A flight-research team is planning a two-seat electric air taxi of nearly 800 kg. Before it commits to full size, it needs an uncrewed quarter-scale aircraft that takes off and lands vertically, changes to flight on a wing, and changes back. The aircraft carries test instruments and flies in dry weather from paved ground. It will be opened, altered and repaired between flights, and it travels to the field in a van.

Three are needed a year. This is a premium product: cost matters less than sound results and quick repair, but tooling has to pay for itself over very few aircraft. The maker is a prototype-aircraft firm with its own machine and assembly shop. It has outside suppliers for laminates, castings, mouldings, printed parts, sheet work, heat treatment, finishing and electronics.

| Need | Target or limit |
|---|---|
| Take-off mass, with payload | 12 kg |
| Payload | 0.5 kg of instruments |
| Supply, to suit the team's chargers | 22.2 V nominal |
| Hover | 2.3 kW, for 9 minutes |
| Cruise; top speed | 90 km/h; 108 km/h |
| Load in flight; on landing | 2 times; 3 times the weight |
| One lift motor lost | holds height, attitude and heading |
| Emergency stop | pilot and ground crew can each stop every propeller without the autopilot |
| Size, ready to fly | 2.6 m long, 2.3 m wide, 0.6 m high |
| Longest piece in the van | 2.2 m |
| Battery change | no tools |

# The design

**1. Size for the mass it will have**

Packs, motors, propellers and controllers alone come to 2.80 + 1.87 + 0.21 + 0.30 = 5.2 kg. With the skins chosen in decision 8, I estimate 15.2 kg in flight, cables and payload included. That misses the 12 kg target. All loads below therefore use 15.2 x 9.81 = 149 N.

**2. Eight fixed rotors and a pusher**

Four rotors of the same total disc area would be 539 mm across, but losing one would lose the aircraft. Tilting rotors would save the pusher, but would put a driven pivot into the path of every lift load. I use eight fixed 381 mm rotors, four to a boom, and one 330 mm pusher.

- Hover: eight discs give 0.912 m². Ideal power is 151^1.5 / √(2 x 1.225 x 0.912) = 1.24 kW. With an assumed rotor efficiency of 0.65 and drive efficiency of 0.83, that is 2.3 kW.
- Lift torque: 1,240 / 0.65 / 8 = 238 W a rotor, or 0.40 N m at 5,700 rpm. The motors are rated at 0.55 N m. At 0.75 N m and 7,800 rpm I estimate 35 N a rotor, or 8 x 35 x cos 8° = 277 N in all.
- Pusher torque: with an assumed lift-to-drag ratio of 8 and a propeller efficiency of 0.65, cruise takes 19 N x 25 m/s / 0.65 = 0.73 kW. That is 0.8 N m at 8,500 rpm, against 1.0 rated.

All nine propellers are driven directly, so none needs a gearbox.

**3. Lean the rotors to steer**

Rotor torque alone gives weak yaw. Each rotor leans inward by 8°, which costs 1% of its lift. An end rotor then yaws the aircraft with 18.6 N x sin 8° x 0.95 m = 2.5 N m, against 0.4 N m from its torque. The end rotors' directions of spin are chosen so that the two effects add.

With a front rotor out, heading would hold if the second and third on each boom, 281 mm ahead of the balance and 489 mm behind, carried all the weight. The second drives, with controllers, fuses and power plugs to match, must then give 75 N x 489 / 770 = 48 N each and a reserve for control, at a cost in mass and hover time.

**4. Pass the wings between the discs**

The two middle rotors on a boom stand 770 mm apart, which leaves 389 mm between their discs. The wing's chord at the boom is 234 mm, so it clears both in plan. An unswept canard from the same root would put its outer end under the second rotor. Swept forward, it passes between the first and second discs. A tailplane joins the posts of the two fins, and two struts tie it to the tail cone.

**5. Booms that can stand alone**

Each boom is a 25 x 23 mm carbon tube. Canard and tail tie it fore and aft, but the slender canard is no rigid support, so I give it no credit. With both front rotors at full thrust, the moment at the pylon clamp is 35 x 864 + 35 x 304 = 40,900 N mm. Divided by 435 mm³, that is 94 MPa. The pylon's pin hole can triple it locally, to 3 x 94 = 282 MPa, so a drilled tube must bear the whole moment, with the stronger drives' thrust, in a bending test before release. A 20 x 18 mm tube would bend twice as far.

Pins in the motor mounts, pylon and fin post enter holes in the tube and set station and angle. Clamps carry the load. The motor mounts are 6061-T6, since they hold hot motors and tapped threads.

**6. Carry the wing across the cabin**

The swept, raised spars meet at an angle, so a straight joiner can't link them. A bent 18 x 14 mm aluminium tube slides into the 20 mm carbon spars, and a thinner one joins the rear spars. At 2 g, with no relief from the booms' weight, the main joiner sees 149 N x 444 mm / 363 mm³ = 182 MPa. A 3 g landing on the booms' wheels gives more. It puts 224 N up on each side, less 39 N for the boom's tube, drives and front plug: 185 N x 395 mm / 363 mm³ = 201 MPa. The yield strength is about 240 MPa, provided that the tube is bent soft and then hardened to T6: the 75 mm bend stretches its outside by 9 / 75 = 12%.

Six equal servos work ailerons, elevators and rudders. The aileron is the hardest case: full air pressure at 30 m/s gives 551 Pa x 0.36 m x 0.048 m x 0.024 m = 0.23 N m. The servos are rated at 0.6 N m. Arm and horn are both 18 mm long, so surface and servo turn alike.

**7. Bring the balance forward**

The packs lie as far forward as the nose allows. I estimate the balance at x 109 and the neutral point at x 97, measured forward of the rotor row's middle. That is a margin of 12 / 217 = 5.5% of the mean chord. Two steel plugs of 149 g each in the booms' front ends are part of this. With light plastic ones the balance would fall to about x 93, behind the neutral point.

**8. Printed skins, few tools**

Laminated skins would be lighter, but nearly every shell, panel and surface needs its own mould, for three aircraft a year. I print them in PA12 by laser sintering: mostly 1.1 mm walls on the fuselage, 0.9 mm on the wing, 0.8 mm on the tail. Hoops and ribs stiffen them, holes let the powder out, and carbon tubes carry the bending. The extra mass is the price. Long surfaces are split, so that no printed piece is longer than 378 mm.

**9. A canopy that opens without tools**

At 30 m/s suction may reach 0.85 x 551 Pa x 0.108 m² = 51 N. Magnets alone could peel, so they only seat the canopy. A tongue under a lip in the nose and a spring latch at the rear hold it, sized for 35 N and 80 N. Draw back the knob, lift the canopy, undo two straps and two plugs, and the packs come out.

**10. Current, cables and two ways to stop**

Two six-cell 10 Ah packs hold 444 Wh. Using 80% gives 355 / 2,300 h = 9.3 minutes. Hover draws 104 A, and all nine motors at their peak 342 A, through two 200 A switch channels. The stronger second drives will raise that peak, which must stay within the channels.

The switch closes only while an arming plug is in and the pilot's kill channel says run. Either one stops all nine motors without the autopilot. The plug stands on the left shoulder, midway between the rotors. Nobody can reach it safely while they turn, so the ground crew has its own radio stop. It lies on the deck behind the autopilot, cuts the nine throttle signals after it, and so works even if the switch sticks closed; test that each controller then stops its motor. A lost link doesn't trip it, since that would drop the aircraft. The crew therefore checks the link before each take-off. Lost power does trip it, even in flight, so its plugs must be secured, and checked as well.

A heavy pair runs to each boom through the wing root and pylon, with plugs that mate as these joints close. Branches wind round the boom to controllers in the rotors' wash. Two hoses link the nose probe to the airspeed sensor.

**11. Wheels on bent rods**

Each leg is one 6 mm rod of hardened 42CrMo4. A 3 g landing on two wheels puts 224 N up and, I assume, 112 N back on each, at levers of 22 and 57 mm: √(4,930² + 6,380²) / 21.2 = 380 MPa in bending, against a yield strength of about 900 MPa. The main wheels stand behind the balance point. With both packs out the aircraft tips back onto its rear skids. That stays open: either the team agrees to prop the tail, or the main wheels move 88 mm aft, to the pylons' rear clamps.

**Making**

- Sintered PA12, painted: shells, flying surfaces, pylons, posts, saddles, cradles.
- Vacuum-formed ABS: canopy.
- Laser-cut: plywood frames, tray and deck; ABS servo covers; aluminium firewall, horns and gear blocks.
- Milled and anodised 6061-T6: motor mounts and clamp caps.
- Turned: hubs, bushes, spinners, washers, standoffs, skids, plugs.
- Bent: joiners and legs.
- Bought: carbon tubes, motors, propellers, controllers, servos, packs, latch, tyres, and electronics other than the power board, which is made to order.

**Assembly and service**

1. Fit joiners, latch and sockets to the centre shell. Bond shells and frames outward from it, and bolt the cabin's seams.
2. Mount the pusher on 16 mm standoffs, which keep the firewall's vents open. Add struts and tailplane.
3. Build the wings with their linkages, slide them on, and fix each with one screw from above.
4. Add canards, and the fins on their posts.
5. Fit tray, power board and avionics from above.
6. Build each boom with its drives, pylon and main wheel, then offer it up from below.
7. Fit nose wheel, propellers, packs and canopy. Test directions and stops before the propellers go on.

For the van, unplug the rudders; each boom comes off by twelve screws, then each wing by one. Each aircraft comes with a padded stand for the fuselage, as the main wheels leave with the booms.

**Check**

The model that follows doesn't yet have the stronger drives. They hold up its release, and so do the drilled boom's bending test and the team's answers on the mass and the tipping.

| Target | Verdict |
|---|---|
| 12 kg | missed: 15.2 kg estimated. Will the team accept that? Laminated skins would weigh less, but need the moulds |
| 0.5 kg payload | met: slots in the tray take a strap for it, 63 mm ahead of the balance point, which shifts by 0.5 x 63 / 15.2 = 2 mm |
| 22.2 V | met: 6 cells x 3.7 V |
| 2.3 kW; 9 minutes | to be tested: 2.3 kW and 9.3 minutes estimated, almost no margin, and the stronger drives' mass may use it up; work out both again with them, and enlarge the packs if they fall short |
| Change to wing flight and back | to be tested: about 158 A, within the two 200 A channels |
| 90 and 108 km/h | 90 to be tested: 0.73 kW of the pusher's rated 0.89 kW. 108 isn't shown: even with no more drag it takes 19 N x 30 m/s / 0.65 = 0.88 kW. Work out the drag there and size the pusher's drive to it |
| 2 g in flight | to be tested: the joiner holds at 182 MPa, but skins, bonds and drilled booms are unproven |
| 3 g landing | to be tested: main legs at 380 MPa and joiner at 201 MPa hold, but the nylon between them is unproven |
| One lift motor lost | missed in part: with a front one out, heading is given up; the rest to be tested |
| Emergency stop | to be tested without propellers: the crew's radio stop cuts all 8 + 1 = 9 throttle signals after the autopilot; the pilot's channel and the arming plug are separate inputs, but both act on one switch |
| Ready-to-fly size | met: 2.28 x 2.03 x 0.51 m, within 2.6 x 2.3 x 0.6 m |
| Longest piece 2.2 m | met: 1.98 m, blades turned across |
| Battery change | met: knob, straps and plugs need no tools; the tipping in decision 11 is open |

The small stability margin is another weak spot. Check the balance after every change of equipment.

design.py (build123d, millimetres) builds the pieces and their assembly, and ends with product, the parts list, where each made piece names the folder of its shop programs. Its other words: bodies: what moves as one, the first standing still; joins: how the copies of a body hold; joints: a tree, each at 0 in the pose drawn; stops: copies that meet at the end of a range; loops: pins that close a linkage; cables: drawn only; order: each copy with the way it comes from, and how far; show: about six seconds of the product at work; yearly: how many are made in a year; spec: the ratings, loads, sizes and flows of such a product; drives: what moves each axis; tools: tool points with their payload; balances: it walks, flies, swims or balances. Part 1 of 4:

FILE: design.py
"""Quarter-scale electric air taxi: eight lift rotors on two booms, a pusher, wing, canard, tailplane and two fins. x forward, y to the left wing, z up."""
import math
from bisect import bisect
from collections import namedtuple
from functools import cache
from itertools import accumulate

from build123d import *


# ---------------------------------------------------------------- booms and lift drives
SIDES = (-1, 1)  # right, left
BOOM_Y, BOOM_Z, BOOM_D, BOOM_BORE, BOOM_LENGTH = 395, 124, 25, 23, 1950
LIFT_X = (950, 390, -380, -950)
CANT = 8  # the rotors lean inward
ROTOR_ANGLES = (35, 25, 60, 100, 30, 50, 20, 80)
SPLIT = 0.5  # each half of a clamp stops this far short of the tube's axis, so that the screws squeeze it
MOUNT_D, MOUNT_TOP, MOUNT_CAP_DEPTH = 48, 22, 18
MOUNT_POCKET_D, MOUNT_PLATE, MOUNT_CAP_FLOOR, MOUNT_EYE = 36, 5, 2.5, 12
MOUNT_SCREW_X, MOUNT_SCREW_Y, MOUNT_THREAD, MOUNT_DRILL = 11.5, 17.6, 8, 11
CAP_LENGTH, CAP_WIDTH, CAP_DEPTH, CAP_CORNER, CAP_SCREW_X, CAP_SCREW_Y = 84, 46, 17, 5, 34, 19
CAP_WINDOW, CAP_WINDOW_CORNER = (62, 41), 7
SADDLE_TOP, SADDLE_WAIST, SADDLE_EAR = 17, 31, 16
CANARD_CLAMP_X, FIN_CLAMP_X, PYLON_CLAMP_X = 665, -630, (44, -44)
SKID_D, SKID_HEIGHT, SKID_ROUND, SKID_THREAD, SKID_DRILL = 33, 18, 12, 11, 13.5
PLUG_D, PLUG_STEM, PLUG_PLAY = 26, 12, 0.1
NOSE_PLUG_STEM = 35  # the booms' front plugs are steel, and their length trims the balance
# A pin in each motor mount, pylon and fin post enters a hole in the boom, and so sets its station and its angle.
PIN_D, PIN_LENGTH, PIN_DEPTH, PIN_TIGHT, PIN_SLIP, PIN_GLUED = 3, 8, 2, 0.02, 0.03, 0.2
MOUNT_PIN_X, SADDLE_PIN_X = (MOUNT_D + MOUNT_POCKET_D) / 4, (0, FIN_CLAMP_X + CAP_SCREW_X)
EDGE = 0.4  # the chamfer on machined edges
# Each controller lies in its rotor's wash: x, and the angle round the boom from the top toward the fuselage.
ESC_PLACES = ((830, 90), (490, 180), (-280, 180), (-830, 90))
ESC, CRADLE_FLOOR, CRADLE_LIP = (56, 26, 9), 14, 9
TIE_X, TIE_WIDTH, TIE_THICK = 16, 3.6, 1

# Outrunners: can, length, stator, stack, shaft, bearing, screws in the base and their circle, drive pins' spacing, propeller hub, and the spinner nut.
Motor = namedtuple("Motor", "d length stator stack shaft bearing screw circle pins hub nut")
LIFT = Motor(46, 36, 40, 16, 6, 13, 3, 25, 12, (22, 8), (15, 24))
PUSHER = Motor(50, 62, 42, 40, 8, 16, 4, 30, 16, (28, 12), (19, 30))
SLOTS, POLES, MOTOR_BASE, BEARING_WIDTH, DRIVE_PIN = 12, 14, 7, 5, 3
WASHER_T, NUT_GRIP, TOMMY_D = 2, 8, 3
LOCK_WASHER = {6: (10.8, 6.5, 1.8), 8: (13.5, 8.7, 2.5)}  # wedge-locking pairs for M6 and M8: outside, bore, thickness
ROTOR_D, ROTOR_PITCH, PUSHER_D, PUSHER_PITCH = 381, 127, 330, 254  # 15 x 5 and 13 x 10 inches
BLADE = ((13, 5), (22, 4.2), (32, 3.6), (36, 3.2), (36, 2.9), (34, 2.6), (31, 2.3), (28, 2), (24, 1.7), (19, 1.4), (9, 1))  # chord and thickness from root to tip

# ---------------------------------------------------------------- fuselage
# x, half width, belly, back, height of the widest line
FUSELAGE = [(-565, 33, 277, 347, 312), (-500, 47, 255, 363, 308), (-400, 70, 218, 386, 300), (-300, 92, 178, 406, 290), (-200, 112, 146, 423, 281),
            (-100, 127, 125, 437, 273), (0, 136, 113, 446, 266), (120, 139, 106, 449, 258), (250, 134, 104, 432, 243), (370, 120, 104, 393, 222),
            (450, 105, 105, 349, 204), (520, 88, 108, 302, 189), (580, 69, 113, 257, 176), (625, 52, 121, 220, 168)]
FULLNESS = (2.2, 2.5)  # of the sections, above and below the widest line
NOSE_TIP = (670, 160)  # x, z
TAIL_X, THRUST_Z = FUSELAGE[0][0], FUSELAGE[0][4]
NOSE_X, FRONT_X, MAIN_X = 603, 375, 120
REAR_X = -235  # a seam that the printer's room asks for
SILL_Z, SILL_FALL = 315, 14  # at the main frame; degrees
SHELL_WALL, FLANGE_WIDTH, FLANGE_T, SILL_T, TAIL_FLANGE_T, PLY = 1.1, 12, 2, 4, 9, 3
PEG_D, PEG_LENGTH, PEG_INSET, DOWEL_LENGTH, PRINT_PLAY = 4, 6, 7, 8, 0.3
SEAM_DOWELS = {REAR_X: (50, 130, 230, 310), MAIN_X: (200, 340, 270), FRONT_X: (200, 340, 270), NOSE_X: (200, 340, 270)}  # degrees round the section
# Bolts draw the seams under the canopy together, where the cabin is open: their heights, and the lugs that they pass through.
SEAM_BOLT_Z, LUG_INSET, LUG, GUSSET = {MAIN_X: (165, 302), FRONT_X: (238,)}, 19, (10, 6, 8.5), (50, 2)
FRAME_RIM, HOOP_T, HOOP_DEPTH, HOOP_X, STRINGER_DEPTH, STRINGER_Z = 24, 2, 14, (-160, 72, 180, 237, 294, 351), 7, (195, SEAM_BOLT_Z[MAIN_X][1])
HOOP_KNEE, HOOP_KNEE_T = 22, 6  # a hoop is thicker this far each way from the corner of the tray's notch
CANOPY_GAP, CANOPY_WALL, GLUE_GAP = 0.6, 1.4, 0.15  # the wall is what a 2 mm sheet thins to
CANOPY_X = (MAIN_X + PLY / 2 + CANOPY_GAP, NOSE_X - CANOPY_GAP)
MAGNET_D, MAGNET_T, MAGNET_X, MAGNET_INSET = 10, 3, (HOOP_X[3], 500), 14
CANOPY_PEG_X, CANOPY_PEG_D, CANOPY_PEG_TIP, CANOPY_PEG_CONE = (265, 470), 5, 1, 3.5  # the pegs' cones catch a canopy that is set down 2 off
NOTCH_X, NOTCH, NOTCH_WALL = 208, (40, 16, 18), 3  # two fingers lift the canopy from the left sill: length, depth, height
# A tongue under a lip in the nose and a spring latch behind the bow hold the canopy down; the magnets only seat it.
TONGUE, TONGUE_CORNER, LIP, LIP_LEAD = (6, 80), 3, (6, 8), 1  # the tongue's length and width, and the lip's length and height
CANOPY_TILT, TONGUE_ROOM = 8, 5  # tilted so far, the canopy is free of the lip; its frame has this much more room to swing aft toward the packs
LATCH, LATCH_PIN_D, LATCH_PIN_TAIL, LATCH_PIN_ROUND, LATCH_REACH, LATCH_STROKE = (36, 8), 4, 22, 1.5, 6, 7  # the case's length and side; the pin reaches so far past the main frame
LATCH_KNOB, LATCH_KNOB_X, LATCH_EYE = (3, 11), -18, (7, 5)  # the knob's diameter and height over the pin's axis, and the slot in the bow
LATCH_DROP, LATCH_WALL, LATCH_LEAD, LATCH_DISH, LATCH_DISH_CORNER = 12, 2, 0.6, (30, 16), 5  # the latch lies so far under the back that its knob stays in a dish
INLET_AT, INLET, INLET_TILT = (487, 170), (46, 10), 8
OUTLET_X, OUTLET_Y, OUTLET = -290, (7, 21), (38, 8)  # the cooling air leaves under the tail cone
FIREWALL_T, FIREWALL_SCREW, FIREWALL_EYE, FIREWALL_VENT, TAIL_BORE = 3, 20.5, 12, 12, 45
STANDOFF_D, STANDOFF_LENGTH = 9, 16  # the pusher stands off the firewall, and the cabin's air blows on its base
PHASE_SLOT, PHASE_SLOT_Z = (17, 7), 271  # the pusher's leads leave by the tail cone's belly
EYE_X, EYE_D, EYE_RISE = (72, -160), 16, 37  # eyes over the keel carry the pusher's leads
PITOT_D, PITOT_OUT, PITOT_BODY, STATIC_HOLE, STATIC_AT, NOSE_SOLID, HOSE_D = 4, 60, (10, 14), 0.8, 20, 10, 4

# ---------------------------------------------------------------- in the cabin
BATTERY, BATTERY_X = (155, 48, 88), 507  # as far forward as the nose allows, for the balance in cruise
PACKS_HALF, PACKS_PLAY = BATTERY[1] + 0.5, 2.5
TRAY_Z, TRAY_X, TRAY_STEP_X, TRAY_HALF, TRAY_POSTS, TRAY_EAR = 131, (130, 593), (335, 410), (82, 66), ((150, 62), (398, 58), (512, 58)), 14
TRAY_WINDOW, TRAY_CORNER = 56, 4
PACK_STOP, STOP_TENON, STOP_TENON_Y, STOP_PLAY = (88, 14), 20, 24, 0.5
STRAP_X, STRAP_WIDTH, STRAP_T = (456, 562), 20, 1.5
PAYLOAD_X, PAYLOAD_HALF = 172, 46  # instruments are strapped to the tray, just ahead of the balance point
BOARD, BOARD_T, BOARD_X, BOARD_HOLE, SPACER_D, SPACER_LENGTH, PILLAR_LENGTH, PILLAR_THREAD, PILLAR_DRILL = (96, 96), 2, 265, 42, 7, 8, 80, 9, 12
BOARD_Z = TRAY_Z + PLY + SPACER_LENGTH
DECK, DECK_Z = (136, 144), BOARD_Z + BOARD_T + PILLAR_LENGTH
AUTOPILOT, FOAM_T, RECEIVER, RADIO, RADIO_Y, AIRSPEED, AIRSPEED_X = (81, 50, 16), 5, (47, 26, 14), (50, 26, 12), 58, (18, 28, 10), 322
CREW_STOP, CREW_STOP_X = (20, 60, 10), 208  # the ground crew's radio stop, on the deck behind the flight controller
GPS_D, GPS_T, GPS_X, GPS_Z, SHELF_T = 50, 15, -120, 397, 1.5  # the compass lies under the back, far from magnets and heavy current
# The power board's plugs, from its middle: where the two pins are centred, the way from plus to minus, and their pitch.
Socket = namedtuple("Socket", "x y way pitch")
POWER_PLUG, POWER_PITCH = (14, 34, 30), 16  # QS10
BATTERY_SOCKETS, BOOM_SOCKETS = ([Socket(x, s * 19, (0, -1), POWER_PITCH) for s in SIDES] for x in (38, -38))
PUSHER_SOCKET, REGULATOR_SOCKET, TAP_SOCKET, SENSE_SOCKET = Socket(-18, -38, (1, 0), 7.2), Socket(25, 39, (1, 0), 5), Socket(27, 2, (0, -1), 5), Socket(22, -38, (1, 0), 0)
PUSHER_ESC, REGULATOR, TRAY_SIDE_Y = (80, 32, 18), (55, 28, 12), 65
SWITCH, SWITCH_X, PACK_PLUG_X, PACK_PLUG_Y, PLUG_WELL = (70, 92, 20), 370, 388, 22, (2, 10)  # the packs plug into the switch from above, clear of the deck
# The arming plug stands on the left shoulder, over the wing and midway between the rotors: x, z, and its lean from upright.
ARMING_X, ARMING_Z, ARMING_LEAN, ARMING_SOCKET, ARMING_PLUG = 0, 405, 50, (14, 18), (10, 10, 14)

# ---------------------------------------------------------------- flying surfaces
# Two stations along the span (y): leading edge x and z, and chord; thickness and camber as parts of the chord; incidence in degrees.
Panel = namedtuple("Panel", "y x z chord thick camber incidence")
WING = Panel((140, 985), (65, 203), (247, 295), (267, 156), 0.135, 0.025, 2.5)
CANARD = Panel((70, 380), (572, 706), (157, 133), (122, 88), 0.135, 0, 3)
FIN = Panel((SADDLE_TOP, 385), (-588, -588), (0, 0), (168, 104), 0.115, 0, 0)  # its span runs up from the boom's axis
TAIL = Panel((0, 262), (-462, -560), (0, 0), (100, 100), 0.115, 0, 0)  # its span runs down and out from the thrust line to the tailplane
TAIL_DROOP, TAIL_ROOT_Y, TAIL_FOOT_Y, TAIL_TRIM_D = 42, 66, (248, 270), 78
TAILPLANE = Panel((0, 371), (-560, -560), (132, 132), (200, 200), 0.08, 0, 2.5)  # its incidence trims the cruise with the elevators at neutral
TAILPLANE_PEG_CHORD, POST_PAD = 0.42, (-22, 20)
WING_ROOT_Y, WING_TIP_Y = 141, 968
WING_JOINTS = (519, 758)  # three panels a side to fit the printer's room
WINGLET_RISE, WINGLET_LEAN, WINGLET_CHORD = 90, 15, 104
CANARD_ROOT_Y, CANARD_TIP_Y = 100, 355
CANARD_PEG_CHORD, CANARD_PEG_D = 0.54, 6  # the peg at the tip shares the boom's load with the spar
POST_DEPTH, POST_TOP, FIN_PEG_X = 34, 122, -655
POST_HOLLOW, POST_WALL = (36, 104), 2
TRAILING_EDGE = 1.2  # blunt enough to print
SKIN, TAIL_SKIN, RIB, END_RIB, REAR_SPAR_GAP = 0.9, 0.8, 1.4, 2, 75
WING_RIBS, CANARD_RIBS, FIN_RIBS, TAIL_RIBS, TAILPLANE_RIBS = (225, 310, 455, 680, 840, 925), (270,), (205, 295), (160,), (100, 197, 285)
WIRE_WAY, WIRE_WAY_GAP = (32, 14), 33
WING_BOLT_CHORD, WING_BOLT_DROP, WING_BOLT_SLANT, WING_BOLT_GRIP, WING_BOLT_BOSS = 0.12, 4, 30, 11, 14  # the screw slants in from the wing's top
JOINER_Y, JOINER_BEND, JOINER_WALL, JOINER_PLAY, JOINER_CHAMFER = 110, 75, 2, 0.1, 0.5
# The plugs that meet as a wing slides on and as a pylon is bolted up: section, the socket's length, the plug's nose and body, and their seats' wall.
JOINT_PLUG, SOCKET_LENGTH, PLUG_NOSE, PLUG_BODY, SEAT_WALL = (32, 14), 24, 10, 14, 1.5
# The pylon's sections at the wing and at the boom: middle x, half chord.
PYLON_TOP, PYLON_FOOT, PYLON_Z, PYLON_THICK = (7, 93), (-25, 59), 245, 30
PYLON_WALL, PYLON_SCREW_X, PYLON_SCREW_Y, PYLON_GRIP, HUB, HUB_X = 1.8, (64, -20), 5.5, 22, (32, 14, 14), 3
Grommet = namedtuple("Grommet", "d bore length lip lip_t")
GROMMET = Grommet(16, 13.6, 6, 19, 1.5)

Control = namedtuple("Control", "panel f y link_y drop travel rod pose")
AILERON = Control(WING, 0.75, (535, 895), 610, 3.5, 20, (521, 400), 0)
ELEVATOR = Control(CANARD, 0.68, (114, 330), 165, 0.3, 25, (103, 270), -20)
RUDDER = Control(FIN, 0.72, (28, 374), 100, 1, 25, (19, 364), 0)
HINGE_ROD_D, HINGE_GAP, END_GAP = 3, 1.4, 0.6
HINGE_BUSH = (4.5, HINGE_ROD_D + 0.04, 3)  # outside, bore, length
LINK, ARM, HORN_T, LINK_SCREW, LINK_HOLE = 36, 18, 1.5, 2, 2.1  # arm and horn are alike, so the surface turns as the servo does
BALL_D, BALL_WIDTH, LINK_EYE, LINK_SHANK, LINK_THREAD, PUSHROD_LENGTH = 4.8, 5.5, (7, 3), (4, 15), 9, 20  # M2 ball links
SERVO, SERVO_NOSE, SERVO_GAP, SPLINE_D, LEAD_X, LEAD_WAY = (30, 35, 10), 7.5, 3, 6, 28, 9  # a flat wing servo, whose 8 wide plug passes the lead's way
SERVO_LUGS, SERVO_LUG, SERVO_LUG_T, SERVO_SCREW, COVER_T = ((19, 22), (19, -22), (38, -22)), 7, 1.5, (2.2, 6.5), 1  # from the hinge and from the case's middle
SERVO_X, SERVO_Y = LINK + SERVO_NOSE - SERVO[0] / 2, -SERVO_GAP - SERVO[1] / 2

# ---------------------------------------------------------------- landing gear
MAIN_TYRE, NOSE_TYRE, NOSE_WHEEL_X = (80, 24), (70, 22), 456
LEG_D, LEG_Y, LEG_BEND, AXLE_END = 6, 22, 9, 20  # a bent wire beside each wheel
LEG_BORE, LEG_FLAT = 6.1, (0.5, 7.5)  # the holes for the stock rod, and the flat's depth and length
BLOCK_T, BLOCK_BAR, BLOCK_BOSS, BLOCK_CORNER, LEG_SCREW, LEG_SCREW_LENGTH = 10, 10, 18, 3, 5, 6
RIM_D, RIM_SEAT, RIM_WIDTH, RIM_FLANGE, RIM_DISH, RIM_WEB, SPOKES, SPOKE_CIRCLE, SPOKE_HOLE = 42, 38, 20, 2, 35, 6, 5, 22, 8
BUSH_D, BUSH_PLAY, BUSH_FLANGE, BUSH_ENDS = 9, 0.04, 12, (-4.8, 10)
COLLAR_D, COLLAR_WIDTH, COLLAR_SCREW, COLLAR_SCREW_LENGTH, END_FLOAT = 12, 8, 4, 4, 0.1  # DIN 705 collars
NOSE_PAD_Z, WELL, WELL_Y, WELL_WALL, FLOOR_T = 115, (81, 58), 3.5, 3, 3  # the nose gear's block lies in a well in the belly, between two floors
MAIN_DROP, NOSE_DROP = BOOM_Z - CAP_DEPTH - MAIN_TYRE[0] / 2, NOSE_PAD_Z - NOSE_TYRE[0] / 2

# ---------------------------------------------------------------- fastenings
CLEAR = {2.2: 2.3, 3: 3.4, 4: 4.5}
FLAT_WASHER = {3: (7, 3.2, 0.5), 4: (9, 4.3, 0.8)}  # ISO 7089
LOCK_NUT = {2: (4, 1.6, 2.2), 3: (5.5, 2.4, 4), 4: (7, 3.2, 5)}  # ISO 10511: across the flats, the hexagon's height, and all its height
INSERT = {3: 6, 4: 8}  # lengths of the heat-set inserts, whose holes are d + 1


# ================================================================ plain solids
def rod(d, a, b):
    a, b = Vector(a), Vector(b)
    return Solid.make_cylinder(d / 2, (b - a).length, Plane(a, z_dir=b - a))


def block(x0, x1, y0, y1, z0, z1, at=Plane.XY):
    return Solid.make_box(x1 - x0, y1 - y0, z1 - z0, Plane((x0, y0, z0))).moved(Location(at))


def prism(corners, way):
    return Solid.extrude(Face(Wire.make_polygon(corners)), way)


def flip(v, side):
    """A point or direction of the left side, on the given side."""
    v = Vector(v)
    return Vector(v.X, side * v.Y, v.Z)


def corners(x, y):
    return [(i * x, j * y) for i in (-1, 1) for j in (-1, 1)]


def bolt_circle(d, count=4, start=45):
    return [(d / 2 * math.cos(a), d / 2 * math.sin(a)) for k in range(count) for a in [math.radians(start + k * 360 / count)]]


def insert_hole(size, at, way, depth=None):
    """The seat of a heat-set insert, and room for the screw's tip behind it."""
    at, way = Vector(at), Vector(way)
    return rod(size + 1, at - way, at + way * (depth or INSERT[size] + 2))


def other_hand(piece):
    with BuildPart() as p:
        add(piece)
        mirror(about=Plane.XZ, mode=Mode.REPLACE)
    return p.part


# ================================================================ the fuselage's form
def superellipse(x, half, z0, z1, mid):
    """The outline across the fuselage at x: an upper and a lower curve that meet on the widest line."""
    edges = []
    for high, power in zip((z1 - mid, z0 - mid), FULLNESS):
        turns = [k * math.pi / 400 for k in range(401)]
        fine = [Vector(x, half * math.copysign(abs(math.cos(t)) ** (2 / power), math.cos(t)), mid + high * (math.sin(t) ** (2 / power) if 0 < k < 400 else 0)) for k, t in enumerate(turns)]
        run = [0, *accumulate((b - a).length for a, b in zip(fine, fine[1:]))]
        spots = [(bisect(run, s := run[-1] * k / 12) - 1, s) for k in range(1, 12)]
        points = [fine[0], *(fine[i] + (fine[i + 1] - fine[i]) * ((s - run[i]) / (run[i + 1] - run[i])) for i, s in spots), fine[-1]]
        ways = [Vector(0, 0, way * high).normalized() * (run[-1] / 12) for way in (1, -1)]
        edges.append(Edge.make_spline(points, ways, parameters=list(range(13)), scale=False))
    return Wire(edges)


def row_at(x, wall=0):
    """The fuselage's row at x, on curves that pass through the given rows and never overshoot them, or the row one wall inside it."""
    rates = [[(v - u) / (b[0] - a[0]) for u, v in zip(a, b)] for a, b in zip(FUSELAGE, FUSELAGE[1:])]
    slopes = [rates[0], *([2 * p * q / (p + q) if p * q > 0 else 0 for p, q in zip(a, b)] for a, b in zip(rates, rates[1:])), rates[-1]]
    k = min(max(bisect([r[0] for r in FUSELAGE], x) - 1, 0), len(rates) - 1)
    h = FUSELAGE[k + 1][0] - FUSELAGE[k][0]
    t, ends = (x - FUSELAGE[k][0]) / h, list(zip(FUSELAGE[k], FUSELAGE[k + 1], slopes[k], slopes[k + 1]))
    row = [(1 + 2 * t) * (1 - t) ** 2 * a + t * (1 - t) ** 2 * h * p + t * t * (3 - 2 * t) * b + t * t * (t - 1) * h * q for a, b, p, q in ends]
    lean = [math.hypot(1, 6 * t * (1 - t) * (b - a) / h + (1 - t) * (1 - 3 * t) * p + t * (3 * t - 2) * q) for a, b, p, q in ends]
    return (x, row[1] - wall * lean[1], row[2] + wall * lean[2], row[3] - wall * lean[3], row[4])


def half_width(x, z, wall=0):
    _, half, z0, z1, mid = row_at(x, wall)
    high, power = (z1 - mid, FULLNESS[0]) if z > mid else (z0 - mid, FULLNESS[1])
    return half * (1 - ((z - mid) / high) ** power) ** (1 / power)


@cache
def hull(wall=0):
    """The fuselage from the firewall to just past the nose seam, or the room that lies one wall inside it."""
    x0, x1, count = TAIL_X - 5, FUSELAGE[-1][0], 30
    return Solid.make_loft([superellipse(*row_at(x0 + (x1 - x0) * k / count, wall)) for k in range(count + 1)])


def nose_form(wall=0):
    """The rounded nose, which carries on the hull's lines."""
    (x, half, z0, z1, mid), (tip, tip_z) = row_at(NOSE_X, wall), NOSE_TIP
    rows = []
    for k in range(-1, 11):
        part = 1 - (1 - k / 10.4) ** 1.8
        size = math.sqrt((1 - part) * (1 + 0.3 * part))
        centre = mid + (tip_z - mid) * part
        rows.append((x + (tip - wall - x) * part, half * size, centre + (z0 - mid) * size * (1 + 0.15 * part), centre + (z1 - mid) * size * (1 - 0.25 * part), centre))
    return Solid.make_loft([superellipse(*r) for r in rows])


def inboard(solid):
    """What lies of a solid inside the hull, as far as the middle of the skin."""
    return solid & hull(SHELL_WALL / 2)


def slab(x0, x1):
    """All that lies between two stations."""
    return block(x0, x1, -300, 300, 0, 600)


def sill_z(x):
    return SILL_Z - (x - MAIN_X) * math.tan(math.radians(SILL_FALL))


def beside_sill(x0, x1, side, gap=0):
    """All that lies between two stations above (1) or below (-1) the canopy's sill, and gap away from it; side 0 takes both."""
    if not side:
        return slab(x0, x1)
    far = 600 if side > 0 else 0
    return prism([(x0, -300, sill_z(x0) + side * gap), (x1, -300, sill_z(x1) + side * gap), (x1, -300, far), (x0, -300, far)], (0, 600, 0))


SILL_UP = Vector(0, 0, 1).rotate(Axis.Y, SILL_FALL)
SILL = Plane((MAIN_X, 0, SILL_Z), x_dir=Vector(1, 0, 0).rotate(Axis.Y, SILL_FALL), z_dir=SILL_UP)


def sill_section(x0, x1, wall=0, lift=0):
    """The hull's section between two stations, lift above the sill, laid flat."""
    return SILL.offset(lift).to_local_coords((hull(wall) & slab(x0, x1) & (SILL.offset(lift) * Face.make_rect(2000, 600))).faces()[0])


def on_sill(x, side, inset):
    return Vector(x, side * (half_width(x, sill_z(x)) - inset), sill_z(x))


def dowel_places(x):
    """Where the dowels pass through the flanges of a seam."""
    _, half, z0, z1, mid = row_at(x, PEG_INSET)
    points = []
    for a in map(math.radians, SEAM_DOWELS[x]):
        high, power = (z1 - mid, FULLNESS[0]) if math.sin(a) > 0 else (z0 - mid, FULLNESS[1])
        points.append(Vector(x, half * math.copysign(abs(math.cos(a)) ** (2 / power), math.cos(a)), mid + high * abs(math.sin(a)) ** (2 / power)))
    return points


def dowel_holes(*seams):
    half = Vector(DOWEL_LENGTH / 2 + 0.5, 0, 0)
    return [rod(PEG_D + PRINT_PLAY, p - half, p + half) for x in seams for p in dowel_places(x)]


def bolt_places(x):
    """Where the bolts pass through a seam."""
    return [Vector(x, s * half_width(x, z, LUG_INSET), z) for z in SEAM_BOLT_Z[x] for s in SIDES]


def seam_lugs(x, way):
    """The lugs in the shell ahead of (1) or behind (-1) a seam, each on a gusset that spreads its pull along the skin."""
    (long, edge, half), lugs = LUG, []
    for p in bolt_places(x):
        s, face = math.copysign(1, p.Y), p + Vector(way * PLY / 2, 0, -half)
        plan = [face + Vector(way * a, s * b, 0) for a, b in ((0, 40), (0, -edge), (long, -edge), (long, 40))]
        gusset = [*plan[:3], face + Vector(way * GUSSET[0], s * LUG_INSET, 0), face + Vector(way * GUSSET[0], s * 40, 0)]
        lugs.append(inboard(prism(plan, (0, 0, 2 * half)).fuse(prism(gusset, (0, 0, GUSSET[1]))).clean()))
    return lugs


def bolt_holes(*seams):
    """Each hole, and room at its ends for washer and nut."""
    ahead, grip = Vector(1, 0, 0), PLY / 2 + LUG[0]
    return [rod(d, p + ahead * a, p + ahead * b) for x in seams for p in bolt_places(x) for d, a, b in ((CLEAR[3], -grip - 1, grip + 1), (9, grip, grip + 9), (9, -grip, -grip - 9))]


def shell_hollows(x0, x1, side, keep=()):
    """What is taken out of a length of hull: its room, less what stands in it, and the openings in the flanges of its seams and sill."""
    room = hull(SHELL_WALL) & beside_sill(x0 + FLANGE_T, x1 - FLANGE_T, side, SILL_T)
    rim = beside_sill(x0 - 1, x1 + 1, side, -1) - beside_sill(x0 + FLANGE_T + 1, x1 - FLANGE_T - 1, side, SILL_T + 1)
    return [room.cut(*keep) if keep else room, *(hull(FLANGE_WIDTH) & part for part in rim.solids())]


# ================================================================ the form of wings and fins
def between(panel, pair, y):
    return pair[0] + (pair[1] - pair[0]) * (y - panel.y[0]) / (panel.y[1] - panel.y[0])


def chord(panel, y):
    return between(panel, panel.chord, y)


def half_thick(panel, y, f):
    """Half the thickness of a NACA four-digit section at the part f of its chord."""
    return chord(panel, y) * 5 * panel.thick * (0.2969 * math.sqrt(f) - 0.126 * f - 0.3516 * f ** 2 + 0.2843 * f ** 3 - 0.1036 * f ** 4) + f * TRAILING_EDGE / 2


def spot(panel, y, f, side=0, wall=0):
    """The point at the part f of the chord: on the mean line (0), or one wall inside the upper (1) or lower (-1) skin."""
    c = chord(panel, y)
    mean = panel.camber * 4 * f * (1 - f) - f * math.tan(math.radians(panel.incidence))
    slope = abs(half_thick(panel, y, f + 0.005) - half_thick(panel, y, f)) / (0.005 * c)
    return Vector(between(panel, panel.x, y) - f * c, y, between(panel, panel.z, y) + mean * c + side * (half_thick(panel, y, f) - wall * math.hypot(1, 1.3 * slope + 0.1)))


def foil(panel, y, move=lambda p: p):
    """The section at y."""
    parts = [(k / 12) ** 2 for k in range(13)]
    upper, lower = ([move(spot(panel, y, f, side)) for f in parts] for side in (1, -1))
    up = (move(spot(panel, y, 0) + Vector(0, 0, 1)) - upper[0]).normalized() * (upper[1] - lower[1]).length / 2
    curves = [Edge.make_spline(points, [up * side, (points[-1] - points[-2]) * 1.04], parameters=list(range(13)), scale=False) for points, side in ((upper, 1), (lower, -1))]
    return Wire([curves[0], Edge.make_line(upper[-1], lower[-1]), curves[1]])


def foil_room(panel, y, wall=SKIN, move=lambda p: p):
    """The hollow of the section at y."""
    front, rear = math.sqrt(3.5 / panel.chord[0]), math.sqrt(0.92)
    upper, lower = ([move(spot(panel, y, (front + (rear - front) * k / 8) ** 2, side, wall)) for k in range(9)] for side in (1, -1))
    return Wire([Edge.make_spline(upper, parameters=list(range(9))), Edge.make_line(upper[-1], lower[-1]),
                 Edge.make_spline(lower, parameters=list(range(9))), Edge.make_line(lower[0], upper[0])])


def blade(panel, y0, y1):
    """The surface between two stations, as a solid."""
    return Solid.make_loft([foil(panel, y0), foil(panel, y1)], ruled=True)


def bays(panel, y0, y1, ribs=(), keep=(), skin=SKIN):
    """The hollows between the ribs of a surface, less what stands in them."""
    room = Solid.make_loft([foil_room(panel, y0 + END_RIB, skin), foil_room(panel, y1 - END_RIB, skin)], ruled=True)
    walls = [block(-2000, 2000, y - RIB / 2, y + RIB / 2, -500, 500) for y in ribs if y0 < y < y1]
    return [s for s in room.cut(*walls, *keep).solids() if s.volume > 1500] if walls or keep else [room]


def along_chord_line(panel, f, d, y0, y1):
    """A round way through the ribs, for leads and for the printer's powder."""
    return rod(d, spot(panel, y0, f), spot(panel, y1, f))


def winglet_sections(outline, start=0, end=0):
    """The sections of the left winglet: on the wing's tip, in the mitre, and at its top."""
    y, turn = WING.y[1], 90 - WINGLET_LEAN
    nose = spot(WING, y, 0)

    def swung(angle, size, stretch, rise=0):
        def move(p):
            d = (p - nose) * size
            return nose + Vector(d.X, 0, d.Z * stretch).rotate(Axis.X, angle) + Vector(0, math.tan(math.radians(WINGLET_LEAN)), 1) * rise
        return move
    return [outline(WING_TIP_Y + start, lambda p: p), outline(y, swung(turn / 2, 1, 1.1)), outline(y, swung(turn, WINGLET_CHORD / WING.chord[1], 0.85, WINGLET_RISE - end))]


def fin_place(side):
    return Location((0, side * BOOM_Y, BOOM_Z)) * Rot(90, 0, 0)


def tail_place(side):
    return Pos(0, 0, THRUST_Z) * Rot(-TAIL_DROOP if side > 0 else 180 + TAIL_DROOP, 0, 0)


# ---------------------------------------------------------------- spars: stock carbon tubes
Spar = namedtuple("Spar", "start way length d bore")


def spar_on(panel, f, y, length, d, bore, shift=(0, 0, 0)):
    return Spar(spot(panel, y, f) + Vector(shift), (spot(panel, y + 1, f) - spot(panel, y, f)).normalized(), length, d, bore)


MAIN_SPAR = spar_on(WING, 0.3, 18, 830, 20, 18 + JOINER_PLAY)
REAR_SPAR = spar_on(WING, 0.3, 18, 520, 12, 10 + JOINER_PLAY, (-REAR_SPAR_GAP, 0, -3))
WIRE_LINE = spar_on(WING, 0.3, 0, 0, 0, 0, (-WIRE_WAY_GAP, 0, -1))
CANARD_SPAR = spar_on(CANARD, 0.18, 55, 355, 8, 6)
TAIL_SPAR = spar_on(TAIL, 0.3, 14, 265, 6, 4)
TAILPLANE_SPAR = spar_on(TAILPLANE, 0.3, -380, 760, 8, 6, (0, 0, 2.5))
FIN_SPAR = Spar(Vector(FIN.x[0] - 20, 15, 0), Vector(0, 1, 0), 300, 8, 6)


def on_spar(spar, y):
    return spar.start + spar.way * ((y - spar.start.Y) / spar.way.Y)


def spar_bore(spar):
    return rod(spar.d + PRINT_PLAY, spar.start, spar.start + spar.way * (spar.length + 1))


def joiner_place(spar):
    """The frame of the V that joins a left and a right spar: origin where their axes meet, x between its arms."""
    ahead = Vector(spar.way.X, 0, spar.way.Z).normalized()
    return Location(Plane(on_spar(spar, 0), x_dir=ahead, z_dir=ahead.cross(Vector(0, 1, 0))))


def joiner_arm(spar):
    """An arm's length, and its angle to the span."""
    return round(JOINER_Y / spar.way.Y), math.acos(spar.way.Y)


def joiner_bar(spar, d, bore=0):
    long, angle = joiner_arm(spar)
    ends = [Vector(math.sin(angle), s * math.cos(angle)) * long for s in SIDES]
    with BuildPart() as p:
        with BuildLine() as path:
            FilletPolyline(ends[0], (0, 0), ends[1], radius=JOINER_BEND)
        with BuildSketch(Plane(ends[0], z_dir=-ends[0])):
            Circle(d / 2)
            if bore:
                Circle(bore / 2, mode=Mode.SUBTRACT)
        sweep(path=path.line)
        chamfer([edge for edge in p.edges().filter_by(GeomType.CIRCLE) if abs(edge.radius - d / 2) < 0.01 and edge.arc_center.length > long - 1], JOINER_CHAMFER)
    return p.part


def spar_post(spar, y0, y1):
    """A web from skin to skin that the spar is bonded into."""
    a, b, half = on_spar(spar, y0), on_spar(spar, y1), spar.d / 2 + 2.5
    return prism([(p.X + s * half, p.Y, -500) for p, s in ((a, -1), (a, 1), (b, 1), (b, -1))], (0, 0, 1000))


def peg(panel, y, f, way, play=0, d=PEG_D):
    """A peg on the outer end of a panel, or with play its hole in the next one."""
    at = spot(panel, y, f)
    return rod(d + play, at - way * 2, at + way * (PEG_LENGTH + 4 * play))


def wire_way(y0, y1):
    """The slot through the wing's ribs between the spars."""
    with BuildSketch(Plane(on_spar(WIRE_LINE, y0), x_dir=(1, 0, 0), z_dir=(0, 1, 0))) as slot:
        SlotOverall(*WIRE_WAY)
    return Solid.extrude(slot.sketch.face(), on_spar(WIRE_LINE, y1) - on_spar(WIRE_LINE, y0))


ROOT_PLUG_AT = Plane(on_spar(WIRE_LINE, WING_ROOT_Y), x_dir=Vector(0, 0, 1).cross(-WIRE_LINE.way), z_dir=WIRE_LINE.way)
PYLON_PLUG_AT = Plane((on_spar(WIRE_LINE, BOOM_Y).X, BOOM_Y, PYLON_Z), x_dir=(1, 0, 0), z_dir=(0, 0, -1))


def plug_form(grow, z0, z1, at=Plane.XY):
    """The section of a joint's plug, grown all round. Socket and plug meet on z = 0, and the socket lies below it."""
    with BuildSketch(at.offset(z0)) as s:
        SlotOverall(*(v + 2 * grow for v in JOINT_PLUG))
    return Solid.extrude(s.sketch.face(), at.z_dir * (z1 - z0))


def plug_seat(at, depth):
    """The seat of a plug (depth over 0) or a socket, and the way for its leads through the shoulder behind it."""
    way = math.copysign(1, depth)
    return [plug_form(GLUE_GAP, -6 * way, depth, at), plug_form(-SEAT_WALL, 0, depth + 6 * way, at)]


# ---------------------------------------------------------------- hinges and servo bays
@cache
def hinge_plane(control):
    """The linkage's frame: origin on the hinge in the horn's plane, x toward the servo, y along the hinge, the horn toward -z."""
    panel, y = control.panel, control.link_y
    origin = spot(panel, y, control.f)
    along = (spot(panel, y + 1, control.f) - origin).normalized()
    ahead = spot(panel, y, control.f - LINK / chord(panel, y)) - origin - Vector(0, 0, control.drop)
    ahead = (ahead - along * ahead.dot(along)).normalized()
    return Plane(origin, x_dir=ahead, z_dir=ahead.cross(along))


def on_hinge(control, x, y, z):
    return hinge_plane(control).from_local_coords((x, y, z))


def hinge_run(control, y):
    """How far along the hinge the station y lies from the horn."""
    return (y - control.link_y) / hinge_plane(control).y_dir.Y


def cove(control, wall=0, ends=0):
    """The cut-out that a control surface moves in."""
    (r0, s0), (r1, s1) = ((half_thick(control.panel, y, control.f) + HINGE_GAP + wall, hinge_run(control, y) + way * (END_GAP + ends)) for y, way in zip(control.y, (-1, 1)))
    return prism([on_hinge(control, *p, -60) for p in ((r0, s0), (r1, s1), (-150, s1), (-150, s0))], hinge_plane(control).z_dir * 120)


def hinge_bore(control, play):
    start = hinge_run(control, control.rod[0])
    return rod(HINGE_ROD_D + play, on_hinge(control, 0, start - 8, 0), on_hinge(control, 0, start + control.rod[1] + 0.5, 0))


def control_walls(control):
    """What stays solid in a panel that carries a control surface: the cove's wall and ends, and the servo's block."""
    return [cove(control, 1.2, 17), block(5, LINK + 11, SERVO_Y - 28, SERVO_Y + 28, -60, 60, hinge_plane(control))]


def servo_outline(grow):
    """The case and its three lugs, about the case's middle."""
    with BuildSketch() as s:
        Rectangle(SERVO[0] + 2 * grow, SERVO[1] + 2 * grow)
        for x, y in SERVO_LUGS:
            with Locations((x - SERVO_X, y / 2)):
                SlotCenterToCenter(abs(y), SERVO_LUG + 2 * grow, rotation=90)
    return s.sketch


def servo_bay(control, lead):
    """Pocket, the lugs' seats with their pilot holes, arm well, and the lead's way toward the root."""
    at, (long, wide, high) = hinge_plane(control), SERVO
    seat = [block(SERVO_X - long / 2 - 0.2, SERVO_X + long / 2 + 0.2, SERVO_Y - wide / 2 - 0.2, SERVO_Y + wide / 2 + 0.2, -30, high / 2 + 0.2, at),
            Solid.extrude(servo_outline(0.2).face().moved(Pos(SERVO_X, SERVO_Y, SERVO_LUG_T / 2)), (0, 0, -30)).moved(Location(at)),
            block(LINK - 9.5, LINK + 9.5, -SERVO_GAP - 1, 2.5, -30, high / 2 - 0.5, at)]
    pilots = [rod(1.7, *(on_hinge(control, x, SERVO_Y + y, z) for z in (0, SERVO_SCREW[1] - SERVO_LUG_T / 2))) for x, y in SERVO_LUGS]
    return [*seat, *pilots, rod(LEAD_WAY, on_hinge(control, LEAD_X, SERVO_Y, 0), on_hinge(control, LEAD_X, SERVO_Y - lead, 0))]


def flap_section(control, y, wall=0):
    """A control surface's section square to its hinge: a round nose, and flats to the trailing edge."""
    panel, along = control.panel, hinge_plane(control).y_dir
    centre, a, b = spot(panel, y, control.f), spot(panel, y, 1), spot(panel, y + 1, 1)
    tail = a + (b - a) * ((centre - a).dot(along) / (b - a).dot(along))
    ahead, r, t = (centre - tail).normalized(), half_thick(panel, y, control.f), TRAILING_EDGE / 2
    up = ahead.cross(along)
    if wall:
        tail, r, t = tail + (centre - tail) * ((wall + 0.4 - t) / (r - t)), r - wall, 0.4
    ring = [centre - up * r, tail - up * t, tail + up * t, centre + up * r]
    return Wire([Edge.make_three_point_arc(ring[-1], centre + ahead * r, ring[0]), *(Edge.make_line(p, q) for p, q in zip(ring, ring[1:]))])


WING_BOLT = spot(WING, WING_ROOT_Y, WING_BOLT_CHORD) - Vector(0, 0, WING_BOLT_DROP)
WING_BOLT_WAY = Vector(0, 1, 0).rotate(Axis.X, WING_BOLT_SLANT)
ARMING_AT = Plane((ARMING_X, half_width(ARMING_X, ARMING_Z), ARMING_Z), x_dir=(1, 0, 0), z_dir=Vector(0, 0, 1).rotate(Axis.X, -ARMING_LEAN))
LATCH_AT = Pos(MAIN_X - PLY / 2, 0, row_at(MAIN_X)[3] - LATCH_DROP)  # on the pin's axis, where it leaves its case


def on_wing_bolt(run):
    """From the wing's root face, toward the screw's head."""
    return WING_BOLT + WING_BOLT_WAY * run


def sill_places(stations, inset, x0=TAIL_X, x1=NOSE_X):
    return [on_sill(x, s, inset) for x in stations if x0 < x < x1 for s in SIDES]


def sill_fittings(x0, x1):
    """Bosses under the sill's ledge, the pegs that place the canopy, and the magnets' seats in the bosses."""
    magnets, pegs = sill_places(MAGNET_X, MAGNET_INSET, x0, x1), sill_places(CANOPY_PEG_X, PEG_INSET + 1, x0, x1)
    pin = turned([(0, -1), (CANOPY_PEG_D / 2, -1), (CANOPY_PEG_D / 2, PLY), (CANOPY_PEG_TIP / 2, PLY + CANOPY_PEG_CONE), (0, PLY + CANOPY_PEG_CONE)])
    return ([*(rod(MAGNET_D + 5, p, p - SILL_UP * (MAGNET_T + 3)) for p in magnets), *(pin.moved(Pos(p)) for p in pegs)],
            [rod(MAGNET_D + 0.2, p + SILL_UP, p - SILL_UP * MAGNET_T) for p in magnets])


def hoops(x0, x1):
    """Ribs round the inside of a shell, notched where the tray lies on them."""
    tray = block(*TRAY_X, -TRAY_HALF[0] - 0.5, TRAY_HALF[0] + 0.5, TRAY_Z, TRAY_Z + 30)
    stations = [x for x in HOOP_X if x0 < x < x1]
    knees = [block(x - HOOP_KNEE_T / 2, x + HOOP_KNEE_T / 2, TRAY_HALF[0] - HOOP_KNEE, TRAY_HALF[0] + HOOP_KNEE, 0, TRAY_Z + HOOP_KNEE) for x in stations if x > TRAY_X[0]]
    return [*(slab(x - HOOP_T / 2, x + HOOP_T / 2).cut(hull(HOOP_DEPTH), *([tray] if x > TRAY_X[0] else [])) for x in stations),
            *(knee.cut(hull(HOOP_DEPTH), tray) for knee in both_sides(*knees))]


def stringers(x0, x1, heights=()):
    """Ribs along the keel and the back, and along the sides at the given heights."""
    planks = [block(x0, x1, -HOOP_T / 2, HOOP_T / 2, 0, 600), *(block(x0, x1, -300, 300, z - HOOP_T / 2, z + HOOP_T / 2) for z in heights)]
    return [part for plank in planks for part in plank.cut(hull(STRINGER_DEPTH)).solids()]


def tray_posts(x0, x1):
    """Posts that rise from the belly to carry the tray, and their inserts' seats."""
    places = [Vector(x, s * y, TRAY_Z) for x, y in TRAY_POSTS if x0 < x < x1 for s in SIDES]
    return [rod(11, p, p - Vector(0, 0, 50)) for p in places], [insert_hole(3, p, (0, 0, -1)) for p in places]


def carry_through(spar, wall, web):
    """The sleeves in which a left and a right spar pass the skin, and a beam between them with a cradle for their joiner."""
    (middle, a, b), r = (on_spar(spar, y) for y in (0, JOINER_Y + 5, WING_ROOT_Y + 10)), spar.d / 2
    outline = [middle - Vector(0, 0, r + 1), middle - Vector(0, 0, web), b - Vector(0, 0, web), b + Vector(0, 0, web), a + Vector(0, 0, r), a - Vector(0, 0, r + 1)]
    cradle = block(middle.X - r - 1, middle.X + r + 4, -12, 12, middle.Z - r - 3, middle.Z)
    return [cradle.cut(joiner_bar(spar, spar.bore + 0.2).moved(joiner_place(spar))),
            *both_sides(rod(spar.d + 2 * wall, a, b), prism([p - Vector(1, 0, 0) for p in outline], (2, 0, 0)))]


def both_sides(*solids):
    return [*solids, *(s.mirror(Plane.XZ) for s in solids)]


def eye_place(x):
    return Vector(x, 0, row_at(x)[2] + EYE_RISE)


def cable_eye(x):
    """A ring on a stem that rises from a hoop."""
    at, half = eye_place(x), Vector(HOOP_T / 2, 0, 0)
    stem = block(x - HOOP_T / 2, x + HOOP_T / 2, -EYE_D / 2, EYE_D / 2, at.Z - EYE_RISE + HOOP_DEPTH - 3, at.Z)
    return stem.fuse(rod(EYE_D + 6, at - half, at + half)).cut(rod(EYE_D, at - half * 2, at + half * 2))


def latch_dish(wall=0):
    """Room for a fingertip ahead of the latch's knob; the main frame closes its front."""
    (long, wide), floor = LATCH_DISH, LATCH[1] / 2 + GLUE_GAP + LATCH_WALL
    with BuildSketch(Plane.XY.offset(floor - wall)) as s:
        RectangleRounded(2 * (long + wall), wide + 2 * wall, LATCH_DISH_CORNER + wall)
    return Solid.extrude(s.sketch.face(), (0, 0, LATCH_DROP)).moved(LATCH_AT)


def latch_pocket(wall=0):
    half = LATCH[1] / 2 + GLUE_GAP + wall
    return block(-LATCH[0] - GLUE_GAP - wall, 1, -half, half, -half, half).moved(LATCH_AT)


def latch_seat():
    """The latch slides in from the seam: its pocket with a lead-in, the dish, and the knob's slot between them."""
    side, slot = LATCH[1] + 2 * GLUE_GAP, LATCH_KNOB[0] / 2 + 2 * PRINT_PLAY
    lead = Solid.make_loft([Wire.make_rect(side + 2 * run, side + 2 * run, Plane.YZ.offset(run - LATCH_LEAD)) for run in (0, 2 * LATCH_LEAD)])
    return [latch_pocket(), latch_dish(), lead.moved(LATCH_AT), block(LATCH_KNOB_X - LATCH_STROKE - slot, 1, -slot, slot, 0, LATCH_DROP).moved(LATCH_AT)]


def make_centre_shell():
    x0, x1 = REAR_X + PLY / 2, MAIN_X - PLY / 2
    (main, rear), (nut_flats, _, nut_high), (socket_d, socket_long) = (on_spar(s, 0) for s in (MAIN_SPAR, REAR_SPAR)), LOCK_NUT[4], ARMING_SOCKET
    beams = [*carry_through(MAIN_SPAR, 3, 26), *carry_through(REAR_SPAR, 2, 18), block(rear.X, main.X, -1, 1, main.Z - 20, main.Z - 11),
             *both_sides(rod(WING_BOLT_BOSS, on_wing_bolt(-WING_BOLT_GRIP - nut_high), on_wing_bolt(9)), plug_form(SEAT_WALL, -SOCKET_LENGTH - SEAT_WALL, 9, ROOT_PLUG_AT))]
    shelf = block(GPS_X - GPS_D / 2, GPS_X + GPS_D / 2, -150, 150, GPS_Z - SHELF_T, GPS_Z)
    arming_boss = rod(socket_d + 5, *(ARMING_AT.from_local_coords((0, 0, z)) for z in (5, -socket_long - 2)))
    latch_boss = inboard(latch_dish(LATCH_WALL).fuse(latch_pocket(LATCH_WALL)).clean() & slab(x0, x1))
    with BuildPart() as p:
        add(hull() & slab(x0, x1))
        add(both_sides(blade(WING, 70, WING_ROOT_Y)))
        add(shell_hollows(x0, x1, 0, [*beams, *hoops(x0, x1), *stringers(x0, x1, STRINGER_Z), shelf, arming_boss]), mode=Mode.SUBTRACT)
        add(both_sides(*bays(WING, 80, WING_ROOT_Y, keep=[*beams, block(spot(WING, WING_ROOT_Y, 0.27).X, 200, 0, 200, 0, 500)])), mode=Mode.SUBTRACT)
        add([*seam_lugs(MAIN_X, -1), *(cable_eye(x) for x in EYE_X), latch_boss])
        add(latch_seat(), mode=Mode.SUBTRACT)
        add(both_sides(spar_bore(MAIN_SPAR), spar_bore(REAR_SPAR), *plug_seat(ROOT_PLUG_AT, -SOCKET_LENGTH), rod(CLEAR[4], on_wing_bolt(-20), on_wing_bolt(5))), mode=Mode.SUBTRACT)
        with BuildSketch(*(Plane(flip(on_wing_bolt(-WING_BOLT_GRIP), s), x_dir=(1, 0, 0), z_dir=-flip(WING_BOLT_WAY, s)) for s in SIDES)):  # the wing nuts' pockets
            RegularPolygon((nut_flats + PRINT_PLAY) / 2, 6, major_radius=False)
        extrude(amount=nut_high + 1, mode=Mode.SUBTRACT)
        add([*dowel_holes(REAR_X, MAIN_X), *bolt_holes(MAIN_X)], mode=Mode.SUBTRACT)
        add([rod(d, *(ARMING_AT.from_local_coords((0, 0, z)) for z in (5, -deep))) for d, deep in ((socket_d + PRINT_PLAY, socket_long), (socket_d - 4, socket_long + 5))], mode=Mode.SUBTRACT)
    return p.part


def joiner(spar):
    """A bent tube that reaches into a left and a right spar, and carries the wing's bending across the fuselage."""
    d = round(spar.bore - JOINER_PLAY)
    return joiner_bar(spar, d, d - 2 * JOINER_WALL)

def make_main_joiner():
    return joiner(MAIN_SPAR)


def make_rear_joiner():
    return joiner(REAR_SPAR)


def finger_notch(wall=0):
    (long, deep, high), at = NOTCH, SILL.to_local_coords(on_sill(NOTCH_X, 1, 0))
    with BuildSketch(SILL.offset(0 if wall else 1)) as s:
        with Locations((at.X, at.Y)):
            RectangleRounded(long + 2 * wall, 2 * (deep + wall), 8 + wall)
    return Solid.extrude(s.sketch.face(), -SILL_UP * (high + (wall or 1)))


def make_cabin_shell():
    x0, x1 = MAIN_X + PLY / 2, FRONT_X - PLY / 2
    (posts, inserts), (bosses, seats) = tray_posts(x0, x1), sill_fittings(x0, x1)
    with BuildPart() as p:
        add(hull() & beside_sill(x0, x1, -1))
        add(shell_hollows(x0, x1, -1, [*posts, *hoops(x0, x1)]), mode=Mode.SUBTRACT)
        add([*bosses, inboard(finger_notch(NOTCH_WALL)), *seam_lugs(MAIN_X, 1), *seam_lugs(FRONT_X, -1)])
        add([*inserts, *seats, *dowel_holes(MAIN_X, FRONT_X), *bolt_holes(MAIN_X, FRONT_X), finger_notch()], mode=Mode.SUBTRACT)
    return p.part


def gear_well(wall=0):
    with BuildSketch(Plane((NOSE_WHEEL_X, WELL_Y, NOSE_PAD_Z + wall))) as s:
        RectangleRounded(WELL[0] + 2 * wall, WELL[1] + 2 * wall, 5 + wall)
    return Solid.extrude(s.sketch.face(), (0, 0, -30))


HOSE_Y, HOSE_Z = -PACKS_HALF - 11, 182


def canard_frame():
    """A U round the packs, which ties the sleeves of the canard's spars together."""
    (a, b), side = (on_spar(CANARD_SPAR, y) for y in (PACKS_HALF, CANARD_ROOT_Y)), PACKS_HALF + PACKS_PLAY
    web = prism([(p.X + s * FLOOR_T, p.Y, 0) for p, s in ((a, -1), (a, 1), (b, 1), (b, -1))], (0, 0, 300))
    parts = [block(a.X - FLOOR_T, a.X + FLOOR_T, -PACKS_HALF, PACKS_HALF, 0, TRAY_Z), *both_sides(web, rod(CANARD_SPAR.d + 5, a, b))]
    return [part.cut(block(0, NOSE_X, -side, side, TRAY_Z, 400), rod(11, (a.X - 10, HOSE_Y, HOSE_Z), (b.X, HOSE_Y, HOSE_Z))) for part in parts]


def make_front_shell():
    x0, x1 = FRONT_X + PLY / 2, NOSE_X
    (posts, inserts), (bosses, seats) = tray_posts(x0, x1), sill_fittings(x0, x1)
    feet = [Vector(NOSE_WHEEL_X + x, y, NOSE_PAD_Z) for x, y in corners(CAP_SCREW_X, CAP_SCREW_Y)]
    floors = [block(x - FLOOR_T / 2, x + FLOOR_T / 2, -150, 150, 0, TRAY_Z) for x in (NOSE_WHEEL_X - CAP_SCREW_X, NOSE_WHEEL_X + CAP_SCREW_X)]
    keep = [*posts, *stringers(x0, x1), *canard_frame(), gear_well(WELL_WALL), *floors, *(rod(10, f, f + Vector(0, 0, 14)) for f in feet)]
    with BuildPart() as p:
        add(hull() & beside_sill(x0, x1, -1))
        add(both_sides(blade(CANARD, 45, CANARD_ROOT_Y)))
        add([*shell_hollows(x0, x1, -1, keep), gear_well()], mode=Mode.SUBTRACT)
        add([*bosses, *seam_lugs(FRONT_X, 1), *both_sides(peg(CANARD, CANARD_ROOT_Y, 0.6, CANARD_SPAR.way))])
        add([*inserts, *seats, *dowel_holes(FRONT_X, NOSE_X), *bolt_holes(FRONT_X), *(insert_hole(3, f, (0, 0, 1), 10) for f in feet)], mode=Mode.SUBTRACT)
        add(both_sides(spar_bore(CANARD_SPAR), rod(LEAD_WAY, *(on_hinge(ELEVATOR, LEAD_X, hinge_run(ELEVATOR, CANARD_ROOT_Y) + run, 0) for run in (25, -30)))), mode=Mode.SUBTRACT)
        for s in SIDES:  # cooling inlets over the canard's roots
            with BuildSketch(Plane((INLET_AT[0], s * 72, INLET_AT[1]), x_dir=Vector(1, 0, 0).rotate(Axis.Y, -INLET_TILT), z_dir=(0, s, 0))):
                Ellipse(INLET[0] / 2, INLET[1] / 2)
            extrude(amount=40, mode=Mode.SUBTRACT)
    return p.part


def nose_lip():
    """A bar across the nose's mouth, with a lead-in; the canopy's tongue lies under it."""
    (long, high), under = LIP, (PLY + CANOPY_GAP) / SILL_UP.Z
    section = [(0, LIP_LEAD), (LIP_LEAD, 0), (long, 0), (long, high), (0, high)]
    return prism([(NOSE_X + x, -100, sill_z(NOSE_X + x) + under + z) for x, z in section], (0, 200, 0)) & nose_form(SHELL_WALL / 2)


def make_nose():
    tip = Vector(NOSE_TIP[0], 0, NOSE_TIP[1])
    with BuildPart() as p:
        add(nose_form() & slab(NOSE_X, tip.X + 10))
        add((nose_form(SHELL_WALL + 0.3) & slab(NOSE_X + FLANGE_T, tip.X - NOSE_SOLID)), mode=Mode.SUBTRACT)
        add(Solid.extrude(Face(superellipse(NOSE_X - 1, *row_at(NOSE_X, FLANGE_WIDTH)[1:])), (FLANGE_T + 2, 0, 0)), mode=Mode.SUBTRACT)
        add(nose_lip())
        add([*dowel_holes(NOSE_X), rod(PITOT_D + 0.2, tip + Vector(5, 0, 0), tip - Vector(20, 0, 0))], mode=Mode.SUBTRACT)
    return p.part


def make_tail_shell():
    x1, end = REAR_X - PLY / 2, Vector(TAIL_X, 0, THRUST_Z)
    places = [tail_place(s) for s in SIDES]
    sleeves = [rod(TAIL_SPAR.d + 4, on_spar(TAIL_SPAR, 10), on_spar(TAIL_SPAR, TAIL_ROOT_Y)).moved(at) for at in places]
    with BuildPart() as p:
        add(hull() & slab(TAIL_X, x1))
        add([blade(TAIL, 16, TAIL_ROOT_Y).moved(at).cut(rod(TAIL_TRIM_D, end, end - Vector(50, 0, 0))) for at in places])
        add((hull(SHELL_WALL) & slab(TAIL_X + TAIL_FLANGE_T, x1 - FLANGE_T)).cut(*sleeves), mode=Mode.SUBTRACT)
        add([hull(FLANGE_WIDTH) & slab(x1 - FLANGE_T - 1, x1 + 1), rod(TAIL_BORE, end - Vector(1, 0, 0), end + Vector(TAIL_FLANGE_T + 1, 0, 0))], mode=Mode.SUBTRACT)
        with BuildSketch():
            with Locations(*((OUTLET_X, s * y) for y in OUTLET_Y for s in SIDES)):
                SlotOverall(*OUTLET)
        extrude(amount=row_at(OUTLET_X)[4], mode=Mode.SUBTRACT)
        with BuildSketch(Plane((TAIL_X, 0, PHASE_SLOT_Z), x_dir=(0, 1, 0), z_dir=(1, 0, 0))):
            SlotOverall(*PHASE_SLOT)
        extrude(amount=60, mode=Mode.SUBTRACT)
        add([peg(TAIL, TAIL_ROOT_Y, 0.55, TAIL_SPAR.way).moved(at) for at in places])
        add([*(spar_bore(TAIL_SPAR).moved(at) for at in places), *dowel_holes(REAR_X),
             *(insert_hole(3, end + Vector(0, y, z), (1, 0, 0), TAIL_FLANGE_T + 0.5) for y, z in corners(FIREWALL_SCREW, FIREWALL_SCREW))], mode=Mode.SUBTRACT)
    return p.part


def canopy_trim():
    """The line along which the formed sheet's flange is cut off, laid flat."""
    return sill_section(CANOPY_X[0] - 50, CANOPY_X[1] + 15, lift=CANOPY_WALL)


def make_canopy():
    """One vacuum-formed skin, with the sill as its x-y plane."""
    with BuildPart() as p:
        add(SILL.to_local_coords(hull() & slab(*CANOPY_X)))
        extrude(canopy_trim(), amount=200, dir=(0, 0, 1), mode=Mode.INTERSECT)
        add(SILL.to_local_coords(hull(CANOPY_WALL)), mode=Mode.SUBTRACT)
    return p.part


def make_canopy_frame():
    """Glued into the canopy's rim; it carries the tongue and four magnets, takes the sill's pegs, and is cut back round the packs."""
    x0, x1 = CANOPY_X
    with BuildPart() as p:
        with BuildSketch() as s:
            add(sill_section(x0 + PLY + 1, x1 - 0.5, CANOPY_WALL + GLUE_GAP, PLY))
            with Locations(s.edges().sort_by(Axis.X)[-1].center()):
                RectangleRounded(2 * TONGUE[0], TONGUE[1], TONGUE_CORNER)
            add(sill_section(x0 + FRAME_RIM, x1 - FRAME_RIM, FRAME_RIM), mode=Mode.SUBTRACT)
            with Locations(SILL.to_local_coords(Vector(BATTERY_X, 0, sill_z(BATTERY_X))) + Vector(TONGUE_ROOM / 2, 0)):
                RectangleRounded(BATTERY[0] / SILL_UP.Z + 2 * PACKS_PLAY + TONGUE_ROOM, 2 * (PACKS_HALF + PACKS_PLAY), 3, mode=Mode.SUBTRACT)
            with Locations(*(SILL.to_local_coords(q) for q in sill_places(MAGNET_X, MAGNET_INSET))):
                Circle((MAGNET_D + 0.2) / 2, mode=Mode.SUBTRACT)
            with Locations(*(SILL.to_local_coords(q) - Vector(0.4, 0) for q in sill_places(CANOPY_PEG_X, PEG_INSET + 1))):
                SlotOverall(CANOPY_PEG_D + 1.4, CANOPY_PEG_D + PRINT_PLAY, mode=Mode.SUBTRACT)
        extrude(amount=PLY, dir=(0, 0, 1))
    return p.part
